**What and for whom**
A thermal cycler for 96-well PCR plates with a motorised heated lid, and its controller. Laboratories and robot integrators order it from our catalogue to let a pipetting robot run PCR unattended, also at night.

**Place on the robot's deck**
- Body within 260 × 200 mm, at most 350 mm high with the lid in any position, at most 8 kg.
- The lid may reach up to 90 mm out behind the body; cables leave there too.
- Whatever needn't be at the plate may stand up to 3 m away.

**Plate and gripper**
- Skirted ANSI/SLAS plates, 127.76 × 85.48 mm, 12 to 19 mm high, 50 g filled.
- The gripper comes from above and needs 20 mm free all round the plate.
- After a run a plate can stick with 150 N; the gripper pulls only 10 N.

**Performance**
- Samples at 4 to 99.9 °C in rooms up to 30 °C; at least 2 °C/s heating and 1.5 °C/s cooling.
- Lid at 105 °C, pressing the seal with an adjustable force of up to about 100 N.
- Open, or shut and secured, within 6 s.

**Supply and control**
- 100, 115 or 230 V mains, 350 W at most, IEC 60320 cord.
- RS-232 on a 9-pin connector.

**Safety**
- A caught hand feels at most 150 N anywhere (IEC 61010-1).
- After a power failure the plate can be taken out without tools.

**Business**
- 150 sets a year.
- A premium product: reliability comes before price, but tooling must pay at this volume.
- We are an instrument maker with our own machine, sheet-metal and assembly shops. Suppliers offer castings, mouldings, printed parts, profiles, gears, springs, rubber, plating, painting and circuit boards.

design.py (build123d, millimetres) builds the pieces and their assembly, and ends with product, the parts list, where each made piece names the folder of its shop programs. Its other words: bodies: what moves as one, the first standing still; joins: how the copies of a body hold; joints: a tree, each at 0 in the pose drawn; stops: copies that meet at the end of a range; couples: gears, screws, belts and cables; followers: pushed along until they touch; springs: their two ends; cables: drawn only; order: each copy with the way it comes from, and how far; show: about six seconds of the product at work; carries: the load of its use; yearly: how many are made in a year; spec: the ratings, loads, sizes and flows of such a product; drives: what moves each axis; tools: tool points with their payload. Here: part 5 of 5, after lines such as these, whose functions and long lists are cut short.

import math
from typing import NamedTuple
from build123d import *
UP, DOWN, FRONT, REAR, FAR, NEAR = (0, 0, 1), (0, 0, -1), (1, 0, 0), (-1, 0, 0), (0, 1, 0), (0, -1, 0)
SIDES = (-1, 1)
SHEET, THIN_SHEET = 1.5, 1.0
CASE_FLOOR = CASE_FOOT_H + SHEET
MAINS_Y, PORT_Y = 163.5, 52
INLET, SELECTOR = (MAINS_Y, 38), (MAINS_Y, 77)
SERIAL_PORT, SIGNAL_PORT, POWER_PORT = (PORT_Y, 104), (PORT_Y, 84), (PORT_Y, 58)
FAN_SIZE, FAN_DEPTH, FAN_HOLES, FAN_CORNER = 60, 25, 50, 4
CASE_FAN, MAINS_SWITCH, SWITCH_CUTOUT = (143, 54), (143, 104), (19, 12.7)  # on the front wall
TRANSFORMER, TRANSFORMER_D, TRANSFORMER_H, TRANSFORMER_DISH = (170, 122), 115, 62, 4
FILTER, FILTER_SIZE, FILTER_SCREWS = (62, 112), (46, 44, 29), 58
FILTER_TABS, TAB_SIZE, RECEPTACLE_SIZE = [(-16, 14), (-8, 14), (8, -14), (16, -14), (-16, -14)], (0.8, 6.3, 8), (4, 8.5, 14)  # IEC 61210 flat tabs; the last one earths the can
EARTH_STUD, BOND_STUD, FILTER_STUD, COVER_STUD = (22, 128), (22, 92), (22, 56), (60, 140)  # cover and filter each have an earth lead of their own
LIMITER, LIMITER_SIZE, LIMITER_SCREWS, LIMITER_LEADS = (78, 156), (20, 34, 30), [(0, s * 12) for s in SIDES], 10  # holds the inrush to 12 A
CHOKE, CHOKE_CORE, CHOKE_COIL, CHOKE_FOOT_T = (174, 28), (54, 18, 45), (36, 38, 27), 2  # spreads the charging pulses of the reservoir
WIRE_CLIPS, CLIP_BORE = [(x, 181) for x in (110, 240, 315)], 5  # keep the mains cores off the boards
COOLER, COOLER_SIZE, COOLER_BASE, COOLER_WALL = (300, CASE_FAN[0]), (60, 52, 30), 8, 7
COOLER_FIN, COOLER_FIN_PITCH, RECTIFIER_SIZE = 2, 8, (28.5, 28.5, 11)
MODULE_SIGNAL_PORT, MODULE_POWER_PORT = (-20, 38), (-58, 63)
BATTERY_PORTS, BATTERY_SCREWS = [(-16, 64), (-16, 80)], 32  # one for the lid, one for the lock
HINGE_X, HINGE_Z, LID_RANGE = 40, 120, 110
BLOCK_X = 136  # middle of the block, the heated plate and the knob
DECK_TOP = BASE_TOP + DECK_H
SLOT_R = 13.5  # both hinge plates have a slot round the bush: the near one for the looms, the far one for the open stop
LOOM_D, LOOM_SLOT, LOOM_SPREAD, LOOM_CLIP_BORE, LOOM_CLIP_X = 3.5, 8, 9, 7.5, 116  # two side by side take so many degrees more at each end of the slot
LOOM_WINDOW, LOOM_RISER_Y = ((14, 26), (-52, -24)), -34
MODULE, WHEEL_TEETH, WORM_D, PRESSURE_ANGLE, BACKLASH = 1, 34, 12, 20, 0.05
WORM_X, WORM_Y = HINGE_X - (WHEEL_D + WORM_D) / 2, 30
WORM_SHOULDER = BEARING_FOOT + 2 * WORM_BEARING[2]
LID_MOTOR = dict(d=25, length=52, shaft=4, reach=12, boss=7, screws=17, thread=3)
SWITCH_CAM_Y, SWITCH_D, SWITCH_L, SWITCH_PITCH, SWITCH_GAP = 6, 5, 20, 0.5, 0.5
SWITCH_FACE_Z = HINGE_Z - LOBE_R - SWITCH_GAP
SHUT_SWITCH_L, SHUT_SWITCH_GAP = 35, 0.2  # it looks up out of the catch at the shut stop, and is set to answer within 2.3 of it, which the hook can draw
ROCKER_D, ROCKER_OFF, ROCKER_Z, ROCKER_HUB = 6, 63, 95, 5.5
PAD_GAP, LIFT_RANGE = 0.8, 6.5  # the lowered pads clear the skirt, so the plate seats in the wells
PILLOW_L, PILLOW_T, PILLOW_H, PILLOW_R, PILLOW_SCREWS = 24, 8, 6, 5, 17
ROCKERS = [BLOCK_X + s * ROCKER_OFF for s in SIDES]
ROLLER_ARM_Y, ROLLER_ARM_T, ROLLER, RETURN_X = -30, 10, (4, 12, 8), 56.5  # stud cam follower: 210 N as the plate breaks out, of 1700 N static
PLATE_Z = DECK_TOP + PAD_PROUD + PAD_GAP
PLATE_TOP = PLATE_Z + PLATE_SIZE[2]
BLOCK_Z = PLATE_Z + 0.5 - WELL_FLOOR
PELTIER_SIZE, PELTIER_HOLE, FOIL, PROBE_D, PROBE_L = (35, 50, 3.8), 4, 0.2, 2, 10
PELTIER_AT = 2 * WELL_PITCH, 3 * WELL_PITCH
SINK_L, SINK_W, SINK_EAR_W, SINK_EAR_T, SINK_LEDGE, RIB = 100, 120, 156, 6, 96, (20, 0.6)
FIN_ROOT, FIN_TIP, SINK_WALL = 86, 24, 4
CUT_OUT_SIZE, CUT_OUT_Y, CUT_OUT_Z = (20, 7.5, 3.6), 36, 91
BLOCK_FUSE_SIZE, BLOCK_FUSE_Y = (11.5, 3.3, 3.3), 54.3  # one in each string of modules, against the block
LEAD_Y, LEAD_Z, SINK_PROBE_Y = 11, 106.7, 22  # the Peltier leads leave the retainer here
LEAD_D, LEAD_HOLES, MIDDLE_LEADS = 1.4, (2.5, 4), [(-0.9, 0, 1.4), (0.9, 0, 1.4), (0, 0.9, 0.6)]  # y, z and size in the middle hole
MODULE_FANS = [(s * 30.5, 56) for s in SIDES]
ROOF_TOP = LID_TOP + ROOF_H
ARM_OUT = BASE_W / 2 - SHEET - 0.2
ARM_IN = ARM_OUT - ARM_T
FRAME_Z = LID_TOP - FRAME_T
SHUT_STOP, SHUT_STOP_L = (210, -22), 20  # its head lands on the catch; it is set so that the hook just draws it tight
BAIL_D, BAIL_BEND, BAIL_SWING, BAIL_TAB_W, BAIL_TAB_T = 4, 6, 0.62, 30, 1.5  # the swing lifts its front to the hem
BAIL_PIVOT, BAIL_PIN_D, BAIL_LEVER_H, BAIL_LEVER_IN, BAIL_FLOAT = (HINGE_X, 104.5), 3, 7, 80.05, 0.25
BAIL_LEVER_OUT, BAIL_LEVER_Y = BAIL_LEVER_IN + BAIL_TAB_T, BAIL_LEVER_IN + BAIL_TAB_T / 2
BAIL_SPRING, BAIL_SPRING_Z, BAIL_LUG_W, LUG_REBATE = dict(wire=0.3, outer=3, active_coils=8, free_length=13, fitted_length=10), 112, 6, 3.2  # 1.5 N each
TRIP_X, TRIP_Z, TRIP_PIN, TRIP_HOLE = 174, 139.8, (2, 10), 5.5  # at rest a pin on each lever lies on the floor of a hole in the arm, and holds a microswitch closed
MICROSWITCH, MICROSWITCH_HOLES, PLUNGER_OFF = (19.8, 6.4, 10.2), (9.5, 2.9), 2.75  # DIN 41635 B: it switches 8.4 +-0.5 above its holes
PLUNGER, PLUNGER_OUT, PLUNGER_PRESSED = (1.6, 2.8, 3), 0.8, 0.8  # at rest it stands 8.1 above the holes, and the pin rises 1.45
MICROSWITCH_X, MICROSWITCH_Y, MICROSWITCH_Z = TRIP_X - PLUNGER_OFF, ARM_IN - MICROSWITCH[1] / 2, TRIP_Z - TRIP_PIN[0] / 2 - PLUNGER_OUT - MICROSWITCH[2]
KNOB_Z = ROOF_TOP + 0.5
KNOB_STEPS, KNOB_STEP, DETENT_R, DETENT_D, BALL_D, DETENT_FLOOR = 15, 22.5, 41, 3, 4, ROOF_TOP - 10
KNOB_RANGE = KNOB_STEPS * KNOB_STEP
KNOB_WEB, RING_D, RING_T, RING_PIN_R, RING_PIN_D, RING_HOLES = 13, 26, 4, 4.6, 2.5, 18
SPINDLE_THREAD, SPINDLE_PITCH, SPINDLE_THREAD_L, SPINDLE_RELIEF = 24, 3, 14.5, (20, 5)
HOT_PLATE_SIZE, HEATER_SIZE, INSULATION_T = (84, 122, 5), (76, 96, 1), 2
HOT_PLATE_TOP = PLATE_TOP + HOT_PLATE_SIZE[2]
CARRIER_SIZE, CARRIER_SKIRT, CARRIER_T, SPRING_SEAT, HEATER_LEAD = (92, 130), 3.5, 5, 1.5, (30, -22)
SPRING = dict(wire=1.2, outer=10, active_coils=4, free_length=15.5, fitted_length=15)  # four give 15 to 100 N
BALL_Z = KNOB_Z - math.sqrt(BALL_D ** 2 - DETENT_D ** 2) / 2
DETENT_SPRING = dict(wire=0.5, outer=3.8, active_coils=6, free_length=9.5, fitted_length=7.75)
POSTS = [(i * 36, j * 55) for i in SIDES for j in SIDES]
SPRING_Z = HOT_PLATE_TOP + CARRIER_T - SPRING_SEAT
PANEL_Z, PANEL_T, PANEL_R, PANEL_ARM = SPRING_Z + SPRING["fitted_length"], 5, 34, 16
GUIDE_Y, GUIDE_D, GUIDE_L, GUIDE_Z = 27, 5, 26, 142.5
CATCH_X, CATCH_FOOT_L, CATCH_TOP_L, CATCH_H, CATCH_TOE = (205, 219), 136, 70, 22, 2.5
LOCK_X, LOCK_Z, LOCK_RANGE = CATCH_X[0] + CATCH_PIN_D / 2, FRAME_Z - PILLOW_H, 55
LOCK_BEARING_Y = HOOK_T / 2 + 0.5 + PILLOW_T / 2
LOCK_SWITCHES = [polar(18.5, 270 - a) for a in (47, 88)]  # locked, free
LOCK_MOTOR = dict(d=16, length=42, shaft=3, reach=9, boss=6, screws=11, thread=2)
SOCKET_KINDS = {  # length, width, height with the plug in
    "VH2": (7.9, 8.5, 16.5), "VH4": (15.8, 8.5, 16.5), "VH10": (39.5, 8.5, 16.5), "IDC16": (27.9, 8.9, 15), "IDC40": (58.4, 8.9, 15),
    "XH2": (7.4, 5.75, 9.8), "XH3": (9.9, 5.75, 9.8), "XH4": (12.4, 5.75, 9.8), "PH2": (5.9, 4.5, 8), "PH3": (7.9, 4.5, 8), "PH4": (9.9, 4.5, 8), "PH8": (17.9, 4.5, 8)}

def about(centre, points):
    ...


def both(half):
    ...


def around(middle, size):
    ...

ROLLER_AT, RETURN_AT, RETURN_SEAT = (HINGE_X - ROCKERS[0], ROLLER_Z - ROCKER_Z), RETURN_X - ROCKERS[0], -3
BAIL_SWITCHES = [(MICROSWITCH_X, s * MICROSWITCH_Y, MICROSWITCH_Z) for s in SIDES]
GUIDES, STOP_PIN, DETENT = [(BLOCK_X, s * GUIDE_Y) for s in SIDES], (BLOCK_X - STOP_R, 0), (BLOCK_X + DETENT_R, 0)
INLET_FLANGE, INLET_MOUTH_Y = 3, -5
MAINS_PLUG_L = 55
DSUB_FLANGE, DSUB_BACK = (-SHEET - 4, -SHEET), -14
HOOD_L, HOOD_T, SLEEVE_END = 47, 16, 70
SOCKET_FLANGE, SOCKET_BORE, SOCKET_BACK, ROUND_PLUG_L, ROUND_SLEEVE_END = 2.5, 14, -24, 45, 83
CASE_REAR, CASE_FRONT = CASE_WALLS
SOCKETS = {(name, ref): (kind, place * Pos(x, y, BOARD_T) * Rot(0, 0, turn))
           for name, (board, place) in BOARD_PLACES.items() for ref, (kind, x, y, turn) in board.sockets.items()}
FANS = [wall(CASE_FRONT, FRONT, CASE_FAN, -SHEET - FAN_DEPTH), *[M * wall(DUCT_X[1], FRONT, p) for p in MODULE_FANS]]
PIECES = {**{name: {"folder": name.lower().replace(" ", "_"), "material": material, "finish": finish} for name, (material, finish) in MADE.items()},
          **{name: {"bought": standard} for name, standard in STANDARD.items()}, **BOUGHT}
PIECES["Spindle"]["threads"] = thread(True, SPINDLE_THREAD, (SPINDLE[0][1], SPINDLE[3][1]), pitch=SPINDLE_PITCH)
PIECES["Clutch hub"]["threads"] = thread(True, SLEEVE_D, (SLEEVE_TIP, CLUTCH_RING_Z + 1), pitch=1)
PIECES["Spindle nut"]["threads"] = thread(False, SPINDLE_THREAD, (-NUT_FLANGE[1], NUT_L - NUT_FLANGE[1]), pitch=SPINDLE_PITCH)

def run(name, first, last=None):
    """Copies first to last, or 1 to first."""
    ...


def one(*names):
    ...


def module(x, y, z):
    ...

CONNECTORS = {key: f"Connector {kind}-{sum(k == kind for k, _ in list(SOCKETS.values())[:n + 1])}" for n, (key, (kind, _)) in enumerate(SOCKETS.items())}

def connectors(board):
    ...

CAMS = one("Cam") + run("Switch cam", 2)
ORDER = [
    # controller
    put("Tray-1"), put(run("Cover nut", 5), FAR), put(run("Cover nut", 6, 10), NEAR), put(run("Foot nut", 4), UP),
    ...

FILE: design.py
JOINS = [
    *[[copy, "Tray-1", "press"] for copy in run("Cover nut", 10) + run("Foot nut", 4) + run("Standoff", 8) + run("Earth stud", 3)],
    ["Cover stud-1", "Cover-1", "weld"], *[[copy, "Tray-1", "glue"] for copy in run("Wire clip", 3)],
    *[[copy, "Chassis-1", "press"] for copy in run("Foot nut", 5, 6) + run("Standoff", 9, 12) + run("Panel nut", 3)],
    *[[copy, "Base shell-1", "press"] for copy in run("Panel nut", 4, 5)], *[[copy, "Deck-1", "press"] for copy in run("Hinge dowel", 4)],
    *[[copy, "Line filter-1", "press"] for copy in run("Receptacle", 5)], ["Loom grommet-1", "Near hinge plate-1", "glue"],
    ["Loom clip-1", "Near lid arm-1", "glue"], ["Loom clip-2", "Deck-1", "glue"],
    ["Mains switch-1", "Tray-1", "snap"],
    *[[copy, rubber, "press"] for copy, rubber in zip(run("Foot bush", 8), run("Controller foot", 4) + run("Module foot", 4))],
    ["Mains plug-1", "Mains inlet-1", "press"],  # sprung contacts grip the pins, and a hand pulls it out
    *[[f"Power plug-{k}", f"Power socket-{k}", "snap"] for k in (1, 2)],  # a push-pull latch
    *[[f"{kind} sleeve-{k}", f"{kind} plug-{k}", "glue"] for k in (1, 2) for kind in ("Power", "Signal")],  # glue-lined, shrunk over plug and cable as its relief
    *[[copy, f"{board.capitalize()} board-1", "solder"] for (board, _), copy in CONNECTORS.items()],
    *[[f"Baffle-{k}", f"Fin pack-{2 * k}", "glue"] for k in (1, 2)], *[["Fan collar-1", f"Fan frame-{k}", "glue"] for k in (2, 3)],
    *[[copy, "Heat sink-1", "glue"] for copy in run("Sink cut-out", 2) + run("Fin pack", 4)], *[[copy, "Sample block-1", "glue"] for copy in run("Block fuse", 2)],
    *[[f"Graphite foil-{k + 4}", f"Peltier module-{k}", "glue"] for k in range(1, 5)], *[[f"Graphite foil-{k}", f"Peltier module-{k}", "glue"] for k in range(1, 5)],
    ["Block thermistor-1", "Sample block-1", "glue"], ["Sink thermistor-1", "Heat sink-1", "glue"], ["Lid heater-1", "Heated plate-1", "glue"],
    *[[f"Cross pin-{k}", hub, "press"] for k, hub in enumerate(run("Rear lever", 2) + run("Front lever", 2) + one("Roller arm", "Lock shaft"), 1)],
    ["Clutch pin-1", "Clutch hub-1", "press"], ["Ring pin-1", "Spindle-1", "press"],
    *[[f"Cam pin-{k}", cam, "press"] for k, cam in enumerate(CAMS, 1)], *[[f"Trip pin-{k}", f"Bail tab-{k}", "press"] for k in (1, 2)],
    ["Bail pivot-1", "Near lid arm-1", "press"], ["Bail pivot-2", "Far lid arm-1", "press"], ["Open stop-1", "Far lid arm-1", "press"],
    *[[f"Worm bearing inner-{k}", "Worm-1", "press"] for k in (1, 2)],
    ["Hinge bush-1", "Near hinge plate-1", "press"], ["Hinge bush-2", "Far hinge plate-1", "press"], *[[copy, "Hinge shaft-1", "press"] for copy in run("Pivot cap", 2)],
    *[[copy, "Roof-1", "press"] for copy in run("Guide pin", 2) + one("Stop pin", "Knob bush")], ["Spindle nut-1", "Pressure panel-1", "press"],
    *[[copy, "Bail-1", "weld"] for copy in run("Bail tab", 2)], *[[copy, "Lid front-1", "weld"] for copy in run("Lid cheek", 2)]]  # TIG, dressed

BODIES = {
    "frame": one("Tray"),
    "lid": one("Hinge shaft", "Worm wheel", "Near lid arm", "Far lid arm", "Lid frame", "Lid front", "Lock motor bracket", "Lock motor", "Lock plate", "Roof", "Knob bush",
               "Stop pin", "Detent spring", "Lid board", "Clutch hub", "Clutch pin", "Clutch ring", "Clutch spring", "Clutch nut")
    + run("Clutch lining", 2) + run("Shaft clip", 2)  # wheel and linings slip on the hub above 6.3 N m
    + run("Lid cheek", 2) + run("Arm key", 2) + CAMS + run("Cam pin", 3) + run("Arm screw", 6) + run("Frame screw", 4) + run("Pivot cap", 2) + run("Lock motor screw", 2)
    + one("Open stop", "Shut stop", "Stop nut", "Loom clip") + run("Bail pivot", 2) + run("Bail switch", 2) + run("Switch screw", 4) + run("Clamp washer", 4) + run("Clamp nut", 4)
    + run("Lock plate screw", 2) + run("Roof screw", 4) + run("Guide pin", 2) + run("End switch", 3, 4) + run("Switch nut", 3, 4) + ["Pillow block-5"] + run("Pillow screw", 9, 10)
    + run("Board spacer", 3) + run("Lid board screw", 3) + connectors("lid"),
    "worm": one("Worm", "Worm clip", "Coupling", "Lid motor shaft") + run("Motor set screw", 2) + run("Worm bearing inner", 2),
    "hook": one("Lock shaft", "Lock hook", "Lock coupling", "Lock motor shaft") + run("Motor set screw", 3, 4) + ["Cross pin-6"],
    "knob": one("Knob", "Pointer"),
    "spindle": one("Spindle", "Ring pin", "Zero ring", "Zero screw", "Knob cap") + run("Cap screw", 2),
    "detent": one("Detent ball"),
    "panel": one("Pressure panel", "Spindle nut"),
    "heater": one("Heated plate", "Lid heater", "Insulation", "Heater carrier") + run("Spring post", 4) + run("Post sleeve", 4) + run("Pressure spring", 4),
    "bail": one("Bail") + run("Bail tab", 2) + run("Trip pin", 2) + run("Bail spring", 2),
    "rear rocker": one("Rocker shaft", "Roller arm", "Roller") + run("Rear lever", 2) + run("Cross pin", 2) + ["Cross pin-5"],
    "front rocker": ["Rocker shaft-2"] + run("Front lever", 2) + run("Cross pin", 3, 4),
    "plate": one("PCR plate"),
    **{f"plunger {k}": [f"Bail plunger-{k}"] for k in (1, 2)},
    **{f"fan {k}": [f"Fan rotor-{k}"] for k in (1, 2, 3)}}


def joint(name, kind, on_body, at, axis, limits=None, moves=None, **more):
    return {"name": name, "type": kind, "on": on_body, "moves": moves or name, "at": list(at), "axis": list(axis), **({"range": limits} if limits else {}), **more}


JOINTS = [
    joint("lid", "hinge", "frame", module(HINGE_X, 0, HINGE_Z), NEAR, [0, LID_RANGE], holds_by=one("Worm", "Worm wheel")),
    joint("worm", "hinge", "frame", module(WORM_X, WORM_Y, WORM_SHOULDER), UP),
    joint("lock", "hinge", "lid", module(LOCK_X, 0, LOCK_Z), NEAR, [0, LOCK_RANGE], "hook"),
    joint("knob", "hinge", "lid", module(BLOCK_X, 0, ROOF_TOP), UP, [0, KNOB_RANGE], holds_by=one("Detent ball", "Knob")),
    # with its screw loose the ring goes nearly four turns, and moves the panel 3 mm a turn for plates 10 to 21 high
    joint("zero", "hinge", "knob", module(BLOCK_X, 0, KNOB_Z + KNOB_WEB), UP, None, "spindle", holds_by=one("Zero ring", "Knob")),
    joint("detent", "slide", "lid", module(*DETENT, BALL_Z), UP, [-0.8, 0]),
    joint("panel", "slide", "lid", module(BLOCK_X, 0, PANEL_Z), DOWN, [0, KNOB_RANGE * SPINDLE_PITCH / 360]),
    joint("heater", "slide", "panel", module(BLOCK_X, 0, PANEL_Z), UP, [0, GUIDE_Z - HOT_PLATE_TOP - CARRIER_T]),
    joint("bail", "hinge", "lid", module(BAIL_PIVOT[0], 0, BAIL_PIVOT[1]), NEAR, [0, BAIL_SWING]),
    *[joint(f"plunger {k}", "slide", "lid", module(TRIP_X, y, z), UP, [0, PLUNGER_PRESSED]) for k, (_, y, z) in enumerate(BAIL_SWITCHES, 1)],
    joint("lifter", "hinge", "frame", module(ROCKERS[0], 0, ROCKER_Z), NEAR, [0, LIFT_RANGE], "rear rocker"),
    joint("front lifter", "hinge", "frame", module(ROCKERS[1], 0, ROCKER_Z), FAR, [0, LIFT_RANGE], "front rocker"),
    joint("plate", "slide", "frame", module(BLOCK_X, 0, PLATE_Z), UP, [0, 4], lifts_off=True),
    *[joint(f"fan {k}", "hinge", "frame", place.position, FRONT) for k, place in enumerate(FANS, 1)]]


def cable(d, finish, *route):
    """A cable through corners, which are rounded to three diameters and more; a body's name in the route carries the corners after it."""
    body, stops = "frame", []
    for item in route:
        if isinstance(item, str):
            body = item
        else:
            stops.append((body, Vector(item)))
    runs = [b - a for (_, a), (_, b) in zip(stops, stops[1:])]
    ways = [v.normalized() for v in runs]
    halves = [0, *[math.tan(math.radians(a.get_angle(b) / 2)) for a, b in zip(ways, ways[1:])], 0]
    through = [(*stops[0], ways[0])]
    for k, (body, corner) in enumerate(stops[1:-1], 1):
        radius = 0.96 * min(6 * d, runs[k - 1].length / (halves[k - 1] + halves[k]), runs[k].length / (halves[k] + halves[k + 1]))
        through += [(body, corner - ways[k - 1] * radius * halves[k], ways[k - 1]), (body, corner + ways[k] * radius * halves[k], ways[k])]
    through.append((*stops[-1], ways[-1]))
    return {"d": d, "finish": finish, "through": [[body, [round(v, 2) for v in p], [round(v, 3) for v in way]] for body, p, way in through]}


def twin(d, shift, *route):
    """A red and a black core side by side."""
    return [cable(d, colour, *[item if isinstance(item, str) else Vector(item) + Vector(shift) * s for item in route]) for colour, s in ((PLUS, -1), (MINUS, 1))]


def inside(*route):
    """A route given in the block module's coordinates."""
    return [item if isinstance(item, str) else module(*item) for item in route]


def into(board, ref, lead, shift=(0, 0)):
    """The last corner and the end of a cable that runs straight into a board's plug."""
    kind, place = SOCKETS[board, ref]
    return [(place * Pos(*shift, SOCKET_KINDS[kind][2] + z)).position for z in (lead, 0)]


def out_of(*socket):
    return into(*socket)[::-1]


BROWN, BLUE, EARTH, PLUS, MINUS, SENSE, RIBBON = (f"{colour} plastic" for colour in ("brown", "blue", "#9ab520", "red", "black", "white", "grey"))
FILTER_TOP, BRIDGE_TOP = CASE_FLOOR + FILTER_SIZE[2] + RECEPTACLE_SIZE[2], CASE_FLOOR + COOLER_SIZE[2] + RECTIFIER_SIZE[2] + 11
INLET_BACK, SELECTOR_BACK, SWITCH_BACK = CASE_REAR + 20, CASE_REAR + 24, CASE_FRONT - 17.1
PRIMARY_X, SECONDARY_X = around(TRANSFORMER[0], TRANSFORMER_D)
CLIP_LINE, CLIP_Z, LUG_Z = WIRE_CLIPS[0][1], CASE_FLOOR + 1 + CLIP_BORE / 2, CASE_FLOOR + 3
CUT_OUT_X = BLOCK_X - SINK_L / 2 - CUT_OUT_SIZE[2] / 2
PLUG_X = CASE_REAR - MAINS_PLUG_L
PELTIER_X, PELTIER_Y = BLOCK_X - PELTIER_AT[0] - PELTIER_SIZE[0] / 2, around(PELTIER_AT[1], PELTIER_SIZE[1])
DROP_X, SWITCH_TAIL_Y = 81, -LOCK_BEARING_Y + PILLOW_T / 2 - 0.1 - SWITCH_L
RISER_X, ARM_Y, LOOM_Y, LOOM_OFF = LOOM_WINDOW[0][0] + 1 + LOOM_CLIP_BORE / 2, -ARM_OUT + 1.8, -ARM_IN + 1 + LOOM_CLIP_BORE / 2, 1.8
LINK_X, LINK_Z = MICROSWITCH_X + 8, FRAME_Z - 1.5
LIMITER_TOP, CHOKE_TOP = CASE_FLOOR + LIMITER_SIZE[2], CASE_FLOOR + (CHOKE_CORE[2] + CHOKE_COIL[2]) / 2
LOCKED, FREE = about((LOCK_X, LOCK_Z), LOCK_SWITCHES)


def filter_tab(k, lead):
    return [(*about(FILTER, FILTER_TABS)[k], FILTER_TOP + z) for z in (0, lead)]


def switch_tab(s, lead):
    return [(SWITCH_BACK - x, MAINS_SWITCH[0] + 2 * s, MAINS_SWITCH[1]) for x in (lead, 0)]


def cut_out_end(s, outward, lead):
    return [(CUT_OUT_X, s * (CUT_OUT_Y + outward * (CUT_OUT_SIZE[0] / 2 + y)), CUT_OUT_Z - 1) for y in (lead, 0)]


def bridge_tab(i, j):
    return [(COOLER[0] + 9 * i, COOLER[1] + 9 * j, BRIDGE_TOP + z) for z in (14, 0)]


def limiter_lead(s, lead):
    return [(LIMITER[0], LIMITER[1] + s * LIMITER_LEADS / 2, LIMITER_TOP + z) for z in (lead, 0)]


def choke_lead(s, lead):
    return [(CHOKE[0] + 10 * s, CHOKE[1] + CHOKE_COIL[1] / 2 - 4, CHOKE_TOP + z) for z in (lead, 0)]


def loom(s, start, last, stop):
    """It rises through a clip in the deck, loops over the hinge shaft, passes beside the bush and follows the near arm through a second clip."""
    y, z, x = LOOM_RISER_Y + s * LOOM_OFF, HINGE_Z + s * LOOM_OFF, HINGE_X + SLOT_R - 1
    return cable(LOOM_D, MINUS, *out_of("junction", start, 22), *inside((RISER_X, y, 78), (RISER_X, y, z + 6), "lid", (42, y - 8, z + 13), (x, -56, z), (x, ARM_Y, z),
                                                                        (x + 14, ARM_Y, z), (104, LOOM_Y, z), (last, LOOM_Y, z)), *into("lid", stop, 12.4))


# Supply rails
#   mains 100, 115 or 230 V, 350 W: inlet with both fuses > filter > switch > inrush limiter > selector > transformer; a ramp draws 330 VA, 1.4 A at 230 V (T2A) and 3.3 A at 100 V (T4A)
#   earth: from the inlet to its own stud; from a second stud to the cover, and from a third to the filter's can
#   33 V unloaded, 26 V at 8.7 A: transformer 24 V 13.75 A > rectifier > choke > power board J1 (two pins a pole) > reservoir > one fuse for each branch:
#     Peltier bridge 6.5 A (10 A), lid heater 1.5 A (3 A), 12 V converter 0.7 A (2 A); the transformer gives 12.8 A rms on a ramp
#   12 V, 3 A: LM2576HV on the power board; feeds both motor drivers, the gate driver, the three fans (0.33 A each) and the five proximity switches
#   5 V, 0.2 A: 7805 on the power board; feeds the processor board by the 16-way ribbon, and the thermistors' dividers
# Loads and sensors (power cable: power board J2 > junction board J2; signal cable: processor board J2 > junction board J1)
#   Peltier modules, two strings of two: bridge of four MOSFETs with push-pull gate drives > choke and capacitor in each leg > power cable > junction J3, J4, each through a cut-out on the sink and a fuse on the block
#   lock motor, limited to 0.24 A (0.85 N m): DRV8871 > power cable > junction J8 > power loom (4 x 0.34 mm2) > lid board J3
#   with the power cable out, a 9 V block on the rear contacts frees the lock (junction J14, through 15 ohm: 0.25 A) and opens the lid (J13), each through a fuse
#   lid heater: BUK9M12 > power cable > junction J8 > power loom > lid board J2; its thermistor on J4 > signal loom (8 x 0.08 mm2) > junction J15 > signal cable
#   module fans: junction J5, J6; controller fan: power board J4; they run while the supply is on
#   block and sink thermistors: junction J9, J10 > signal cable; all three return on cores that carry nothing else, to an 18-bit MCP3424
#   lid nearly shut, open, shut: junction J11, J12, J16; the hook turns only once it is shut, and a run needs shut and locked
#   locked, free, bail: lid board J6, J5, J7 > signal loom; all by the signal cable to the processor's inputs
#   the machine has no stop button: both bail switches lie in one closed loop, and a break in it bars the closing drive in hardware; the mains switch cuts all drives
CABLES = [
    cable(10, "#f0efe8 rubber", (CASE_REAR - ROUND_SLEEVE_END, *POWER_PORT), (-135, PORT_Y, 54), (-215, 90, 5), (-250, 235, 5), (-162, 264, 5), (-135, 270, 32), (-48, 270, MODULE_POWER_PORT[1]), module(-ROUND_SLEEVE_END, *MODULE_POWER_PORT)),
    cable(10, "#a9b2d2 rubber", (CASE_REAR - SLEEVE_END, *SIGNAL_PORT), (-82, PORT_Y, 84), (-170, PORT_Y - 10, 40), (-260, 90, 5), (-285, 310, 5), (-170, 338, 5), (-135, 325, 33), (-60, 308, 38), module(-SLEEVE_END, *MODULE_SIGNAL_PORT)),
    cable(7, "black rubber", (PLUG_X, MAINS_Y, INLET[1] + INLET_MOUTH_Y), (-135, MAINS_Y, 33), (-150, 135, 4), (-150, 100, 4)),
    # controller
    cable(2, EARTH, (INLET_BACK, MAINS_Y, 29), (48, MAINS_Y, 29), (37, 154, LUG_Z), (EARTH_STUD[0] + 8, EARTH_STUD[1] + 13.9, LUG_Z)),
    cable(2, EARTH, (BOND_STUD[0], BOND_STUD[1] + 16, LUG_Z), (BOND_STUD[0], 118, LUG_Z), (16, 118, 50), (90, 80, 100), (20, 100, 112), (20, COVER_STUD[1], 120.5), (COVER_STUD[0] - 16, COVER_STUD[1], 120.5)),
    cable(2, EARTH, (FILTER_STUD[0], FILTER_STUD[1] + 16, LUG_Z), (FILTER_STUD[0], 82, LUG_Z), (28, 82, FILTER_TOP + 8), *filter_tab(4, 8)[::-1]),
    *[cable(2, colour, (INLET_BACK, y, 36), (x, y, 36), (x, 146, 68), *filter_tab(k, 10.5)[::-1]) for k, (colour, x, y) in enumerate(((BROWN, 46, MAINS_Y + 7), (BLUE, 54, MAINS_Y - 7)))],
    cable(2, BROWN, *filter_tab(3, 9), (92, 100, 64), (94, 112, 22), (94, CLIP_LINE - 1, CLIP_Z), (336, CLIP_LINE - 1, CLIP_Z), (336, CLIP_LINE - 1, MAINS_SWITCH[1]), *switch_tab(1, 17)),
    cable(2, BROWN, *switch_tab(-1, 22)[::-1], (333, CLIP_LINE + 1, MAINS_SWITCH[1]), (333, CLIP_LINE + 1, CLIP_Z), (LIMITER[0], CLIP_LINE + 1, CLIP_Z), (LIMITER[0], CLIP_LINE + 1, LIMITER_TOP + 10), *limiter_lead(1, 10)),
    cable(2, BROWN, *limiter_lead(-1, 12)[::-1], (62, 176, 66), (54, MAINS_Y + 8, 81), (SELECTOR_BACK, MAINS_Y + 5, 81)),
    *[cable(2, colour, (SELECTOR_BACK, MAINS_Y + y, z), (70, MAINS_Y + y, z), (98, TRANSFORMER[1], z - 20), (PRIMARY_X, TRANSFORMER[1], z - 20))
      for colour, y, z in ((MINUS, 5, 72), ("yellow plastic", -5, 76), ("orange plastic", -5, 80))],
    cable(2, BLUE, *filter_tab(2, 16), (92, 110, 72), (98, TRANSFORMER[1], 47), (PRIMARY_X, TRANSFORMER[1], 47)),
    *[cable(2.8, "yellow plastic", (SECONDARY_X, TRANSFORMER[1], 54 + 4 * s), (245, TRANSFORMER[1], 54 + 4 * s), (262, COOLER[1] + 9 * s, BRIDGE_TOP + 14), *bridge_tab(s, s)) for s in SIDES],
    cable(2.8, PLUS, *bridge_tab(-1, 1)[::-1], (240, 150, 96), *choke_lead(-1, 46)), cable(2.8, PLUS, *choke_lead(1, 39)[::-1], *into("power", "J1", 50, (-4, 0))),
    cable(2.8, MINUS, *bridge_tab(1, -1)[::-1], *into("power", "J1", 42, (4, 0))),
    *twin(1.4, (0.8, 0, 0), (CASE_FRONT - 14, CASE_FAN[0] - FAN_SIZE / 2, 46), (CASE_FRONT - 14, 60, 46), *into("power", "J4", 14.2)),
    cable(6, "dark grey plastic", *out_of("power", "J2", 22), (205, PORT_Y, 60), (120, PORT_Y, POWER_PORT[1]), (CASE_REAR - SOCKET_BACK, *POWER_PORT)),
    *[cable(1, RIBBON, *out_of("power", "J3", 28, (edge, 0)), *into("processor", "J1", 28, (edge, 0))) for edge in both(9)],  # the two edges of the 16-way ribbon
    cable(1, RIBBON, *out_of("processor", "J2", 36), (45, *SIGNAL_PORT), (CASE_REAR - DSUB_BACK, *SIGNAL_PORT)),
    cable(2.5, RIBBON, *out_of("processor", "J3", 62), (36, *SERIAL_PORT), (CASE_REAR - DSUB_BACK, *SERIAL_PORT)),
    # base of the block module; the leads of the rear panel have loops that let it stand 50 mm off
    cable(4, "dark grey plastic", *inside((-SOCKET_BACK, *MODULE_POWER_PORT), (31, *MODULE_POWER_PORT), (44, -42, 70), (45, 2, 76), (77, 2, 76)), *into("junction", "J2", 42)),
    cable(1, RIBBON, *inside((-DSUB_BACK, *MODULE_SIGNAL_PORT), (26, *MODULE_SIGNAL_PORT), (26, -10, 62)), *into("junction", "J1", 30)),
    *[core for port, loop, ref in zip(BATTERY_PORTS, (((30, -34, 48), (70, -24, 46)), ((56, -30, 62), (76, -10, 52))), ("J13", "J14"))
      for core in twin(1.4, (0, 0.8, 0), *inside((SHEET + 4, *port), (16, *port), *loop), *into("junction", ref, 16.2))],
    *twin(1.4, (0.8, 0, 0), *inside((WORM_X, WORM_Y + LID_MOTOR["d"] / 2 - 0.3, 22), (WORM_X, 50, 22), (28, 48, 40)), *into("junction", "J7", 14)),
    *[cable(2, MINUS, *inside((HINGE_X, s * SWITCH_CAM_Y, SWITCH_FACE_Z - SWITCH_L), (HINGE_X, s * SWITCH_CAM_Y, 70)), *into("junction", ref, 20)) for s, ref in ((-1, "J11"), (1, "J12"))],
    cable(2, MINUS, *inside((*SHUT_STOP, DECK_TOP + CATCH_H - SHUT_SWITCH_GAP - SHUT_SWITCH_L), (*SHUT_STOP, 87.6), (SHUT_STOP[0], -66, 87.6), (200, -66, 60), (82, -66, 52), (82, -20, 52)), *into("junction", "J16", 26)),
    *[core for s, ref in ((-1, "J5"), (1, "J6"))
      for core in twin(1.4, (0.6, 0.6, 0), *inside((210, s * 50, MODULE_FANS[0][1] - FAN_SIZE / 2), (210, s * 50, 15), (190, s * 66, 15), (75, s * 66, 15), (75, s * 66, 38)), *into("junction", ref, 10.6))],
    *[cable(LEAD_D, PLUS, *inside((PELTIER_X, s * LEAD_Y, LEAD_Z), (DROP_X, s * LEAD_Y, LEAD_Z), (DROP_X, s * LEAD_Y, 70)), *into("junction", ref, 14, (-2, 0))) for s, ref in ((-1, "J3"), (1, "J4"))],
    *[cable(LEAD_D, PLUS, *inside(*[(BLOCK_X + i * x, s * y, BLOCK_Z - BLOCK_FUSE_SIZE[2] / 2) for x, y in ((20, PELTIER_Y[1]), (13, BLOCK_FUSE_Y), (BLOCK_FUSE_SIZE[0] / 2, BLOCK_FUSE_Y))]))
      for i in SIDES for s in SIDES],
    *[cable(LEAD_D, MINUS, *inside((BLOCK_X + 14, s * PELTIER_Y[0], LEAD_Z), (BLOCK_X + 6, s * 0.9, LEAD_Z), (DROP_X, s * 0.9, LEAD_Z), (DROP_X, s * 0.9, CUT_OUT_Z - 1), *cut_out_end(s, -1, 14))) for s in SIDES],
    *[cable(LEAD_D, MINUS, *inside(*cut_out_end(s, 1, 5)[::-1], (CUT_OUT_X - 2, s * 51, 70)), *into("junction", ref, 14, (2, 0))) for s, ref in ((-1, "J3"), (1, "J4"))],
    cable(0.6, SENSE, *inside((BLOCK_X - PROBE_L / 2, 0, BLOCK_Z - 1), (BLOCK_X - 12, 0, LEAD_Z + 0.9), (DROP_X - 2, 0, LEAD_Z + 0.9), (DROP_X - 2, 0, 60)), *into("junction", "J9", 14)),
    cable(1.2, SENSE, *inside((BLOCK_X - SINK_L / 2, SINK_PROBE_Y, FIN_ROOT + 4), (DROP_X, SINK_PROBE_Y, FIN_ROOT + 4), (DROP_X, SINK_PROBE_Y, 60)), *into("junction", "J10", 14)),
    loom(-1, "J8", 172, "J1"), loom(1, "J15", 181, "J8"),
    # lid
    *[cable(d, colour, *inside("heater", (BLOCK_X + HEATER_LEAD[0] + x, HEATER_LEAD[1], HOT_PLATE_TOP + HEATER_SIZE[2]), (BLOCK_X + HEATER_LEAD[0] + x, HEATER_LEAD[1], 142),
                               "lid", (180, -42 + x, 140), (193, -42 + x, 124)), *into("lid", ref, 9)) for d, colour, x, ref in ((2, "orange plastic", -1, "J2"), (1.2, SENSE, 1, "J4"))],
    *twin(1.1, (0.6, -0.6, 0), "lid", *out_of("lid", "J3", 12), *inside((186, -34, 120), (186, -29, 136), (179, -20, 143), (179, 57, 143), (LOCK_X - LOCK_MOTOR["d"] / 2 + 0.3, 57, LOCK_Z + 1))),
    *[cable(1.6, MINUS, "lid", *inside((x, SWITCH_TAIL_Y, z), (x, -28.5, z), *between), *into("lid", ref, 9)) for (x, z), between, ref in ((LOCKED, [], "J6"), (FREE, [(190, -29, 125)], "J5"))],
    cable(1.6, MINUS, "lid", *inside((MICROSWITCH_X + MICROSWITCH[0] / 2, -74, 129.5), (189, -74, 129.5), (197, -74, 122)), *into("lid", "J7", 11)),
    cable(1.6, MINUS, "lid", *inside(*[(LINK_X, s * MICROSWITCH_Y, z) for s in SIDES for z in (LINK_Z, MICROSWITCH_Z + MICROSWITCH[2])[::s]]))]

product = {
    "name": "Robotic 96-well PCR thermal cycler",
    "yearly": 150,
    "pieces": PIECES, "bodies": BODIES, "joins": JOINS, "joints": JOINTS, "order": ORDER, "cables": CABLES,
    # past a switch the lid creeps on to its stop at the current limit, 4.2 N m shut and 2.9 open, so the clutch doesn't slip; it waits there while the hook turns,
    # and the worm then backs off into its backlash
    "drives": [
        {"joint": "lid", "by": one("Lid motor", "Lid motor shaft"), "rated": 4.2, "peak": 6.3, "speed": 30},  # 0.3 N m x 34 x 0.42; the peak is where the clutch slips
        {"joint": "lock", "by": one("Lock motor", "Lock motor shaft"), "rated": 0.6, "peak": 1, "speed": 60},
        *[{"joint": f"fan {k}", "by": [f"Fan frame-{k}", f"Fan rotor-{k}"], "rated": 0.004, "peak": 0.008, "speed": 36000} for k in (1, 2, 3)]],
    "tools": [{"on": "Heated plate-1", "at": module(BLOCK_X, 0, PLATE_TOP), "payload_kg": 0.05}],  # the filled plate lies in the block, and the lid only presses it
    "couples": [{"follows": "worm", "drive": "lid", "ratio": WHEEL_TEETH, "between": one("Worm", "Worm wheel")},
                {"follows": "panel", "drive": "knob", "ratio": SPINDLE_PITCH / 360, "between": one("Spindle nut", "Spindle")}],
    "followers": [{"joint": "lifter", "between": one("Roller", "Cam"), "toward": -1},  # the levers also rise and drop as the lid shuts
                  {"joint": "front lifter", "between": ["Front lever-2", "Rear lever-1"], "toward": -1},
                  {"joint": "plate", "between": one("PCR plate", "Sample block") + run("Rear lever", 2) + run("Front lever", 2), "toward": -1},
                  {"joint": "heater", "between": one("Heated plate", "PCR plate"), "toward": -1},
                  *[{"joint": f"plunger {k}", "between": [f"Bail plunger-{k}", f"Trip pin-{k}"], "toward": 1} for k in (1, 2)],
                  {"joint": "detent", "between": one("Detent ball", "Knob"), "toward": 1}],
    "stops": [{"joint": "knob", "at": at, "between": one("Knob", "Stop pin")} for at in (0, KNOB_RANGE)]
    + [{"joint": "lid", "at": 0, "between": one("Shut stop", "Catch")}, {"joint": "lid", "at": LID_RANGE, "between": one("Open stop", "Far hinge plate")},
       {"joint": "bail", "at": 0, "between": one("Trip pin", "Near lid arm")}, {"joint": "bail", "at": BAIL_SWING, "between": one("Bail", "Lid front")}],
    "springs": [*[{"copy": f"Pressure spring-{k}", "from": ["heater", module(BLOCK_X + x, y, SPRING_Z)], "to": ["panel", module(BLOCK_X + x, y, PANEL_Z)]} for k, (x, y) in enumerate(POSTS, 1)],
                {"copy": "Pressure spring-5", "from": ["frame", module(RETURN_X, ROLLER_ARM_Y, ROCKER_Z + RETURN_SEAT - SPRING["fitted_length"])],
                 "to": ["rear rocker", module(RETURN_X, ROLLER_ARM_Y, ROCKER_Z + RETURN_SEAT)]},
                *[{"copy": f"Bail spring-{k}", "from": ["bail", module(BLOCK_X, s * BAIL_LEVER_Y, BAIL_SPRING_Z)],
                   "to": ["lid", module(BLOCK_X, s * BAIL_LEVER_Y, BAIL_SPRING_Z + BAIL_SPRING["fitted_length"])]} for k, s in enumerate(SIDES, 1)],
                {"copy": "Detent spring-1", "from": ["lid", module(*DETENT, DETENT_FLOOR)], "to": ["detent", module(*DETENT, DETENT_FLOOR + DETENT_SPRING["fitted_length"])]}],
    "show": [{"move": {"lid": LID_RANGE}, "seconds": 2}, {"move": {"lid": 0}, "seconds": 2}, {"move": {"lock": LOCK_RANGE}, "seconds": 0.7},
             {"move": {"knob": 8 * KNOB_STEP}, "seconds": 0.8}, {"move": {f"fan {k}": 1440 for k in (1, 2, 3)}, "seconds": 0.8, "steady": True}],
    "carries": [{"on": one("Sample block"), "newtons": 100}],
    "spec": {"grams": 12900, "volts": 230, "watts": 350, "hot": {"Lid heater-1": 105, "Sample block-1": 99.9},
             "loads": [{"joint": "lid", "newton_metres": 6.3}, {"joint": "lock", "newton_metres": 0.9}, {"joint": "lifter", "newton_metres": 5.6}]},
}
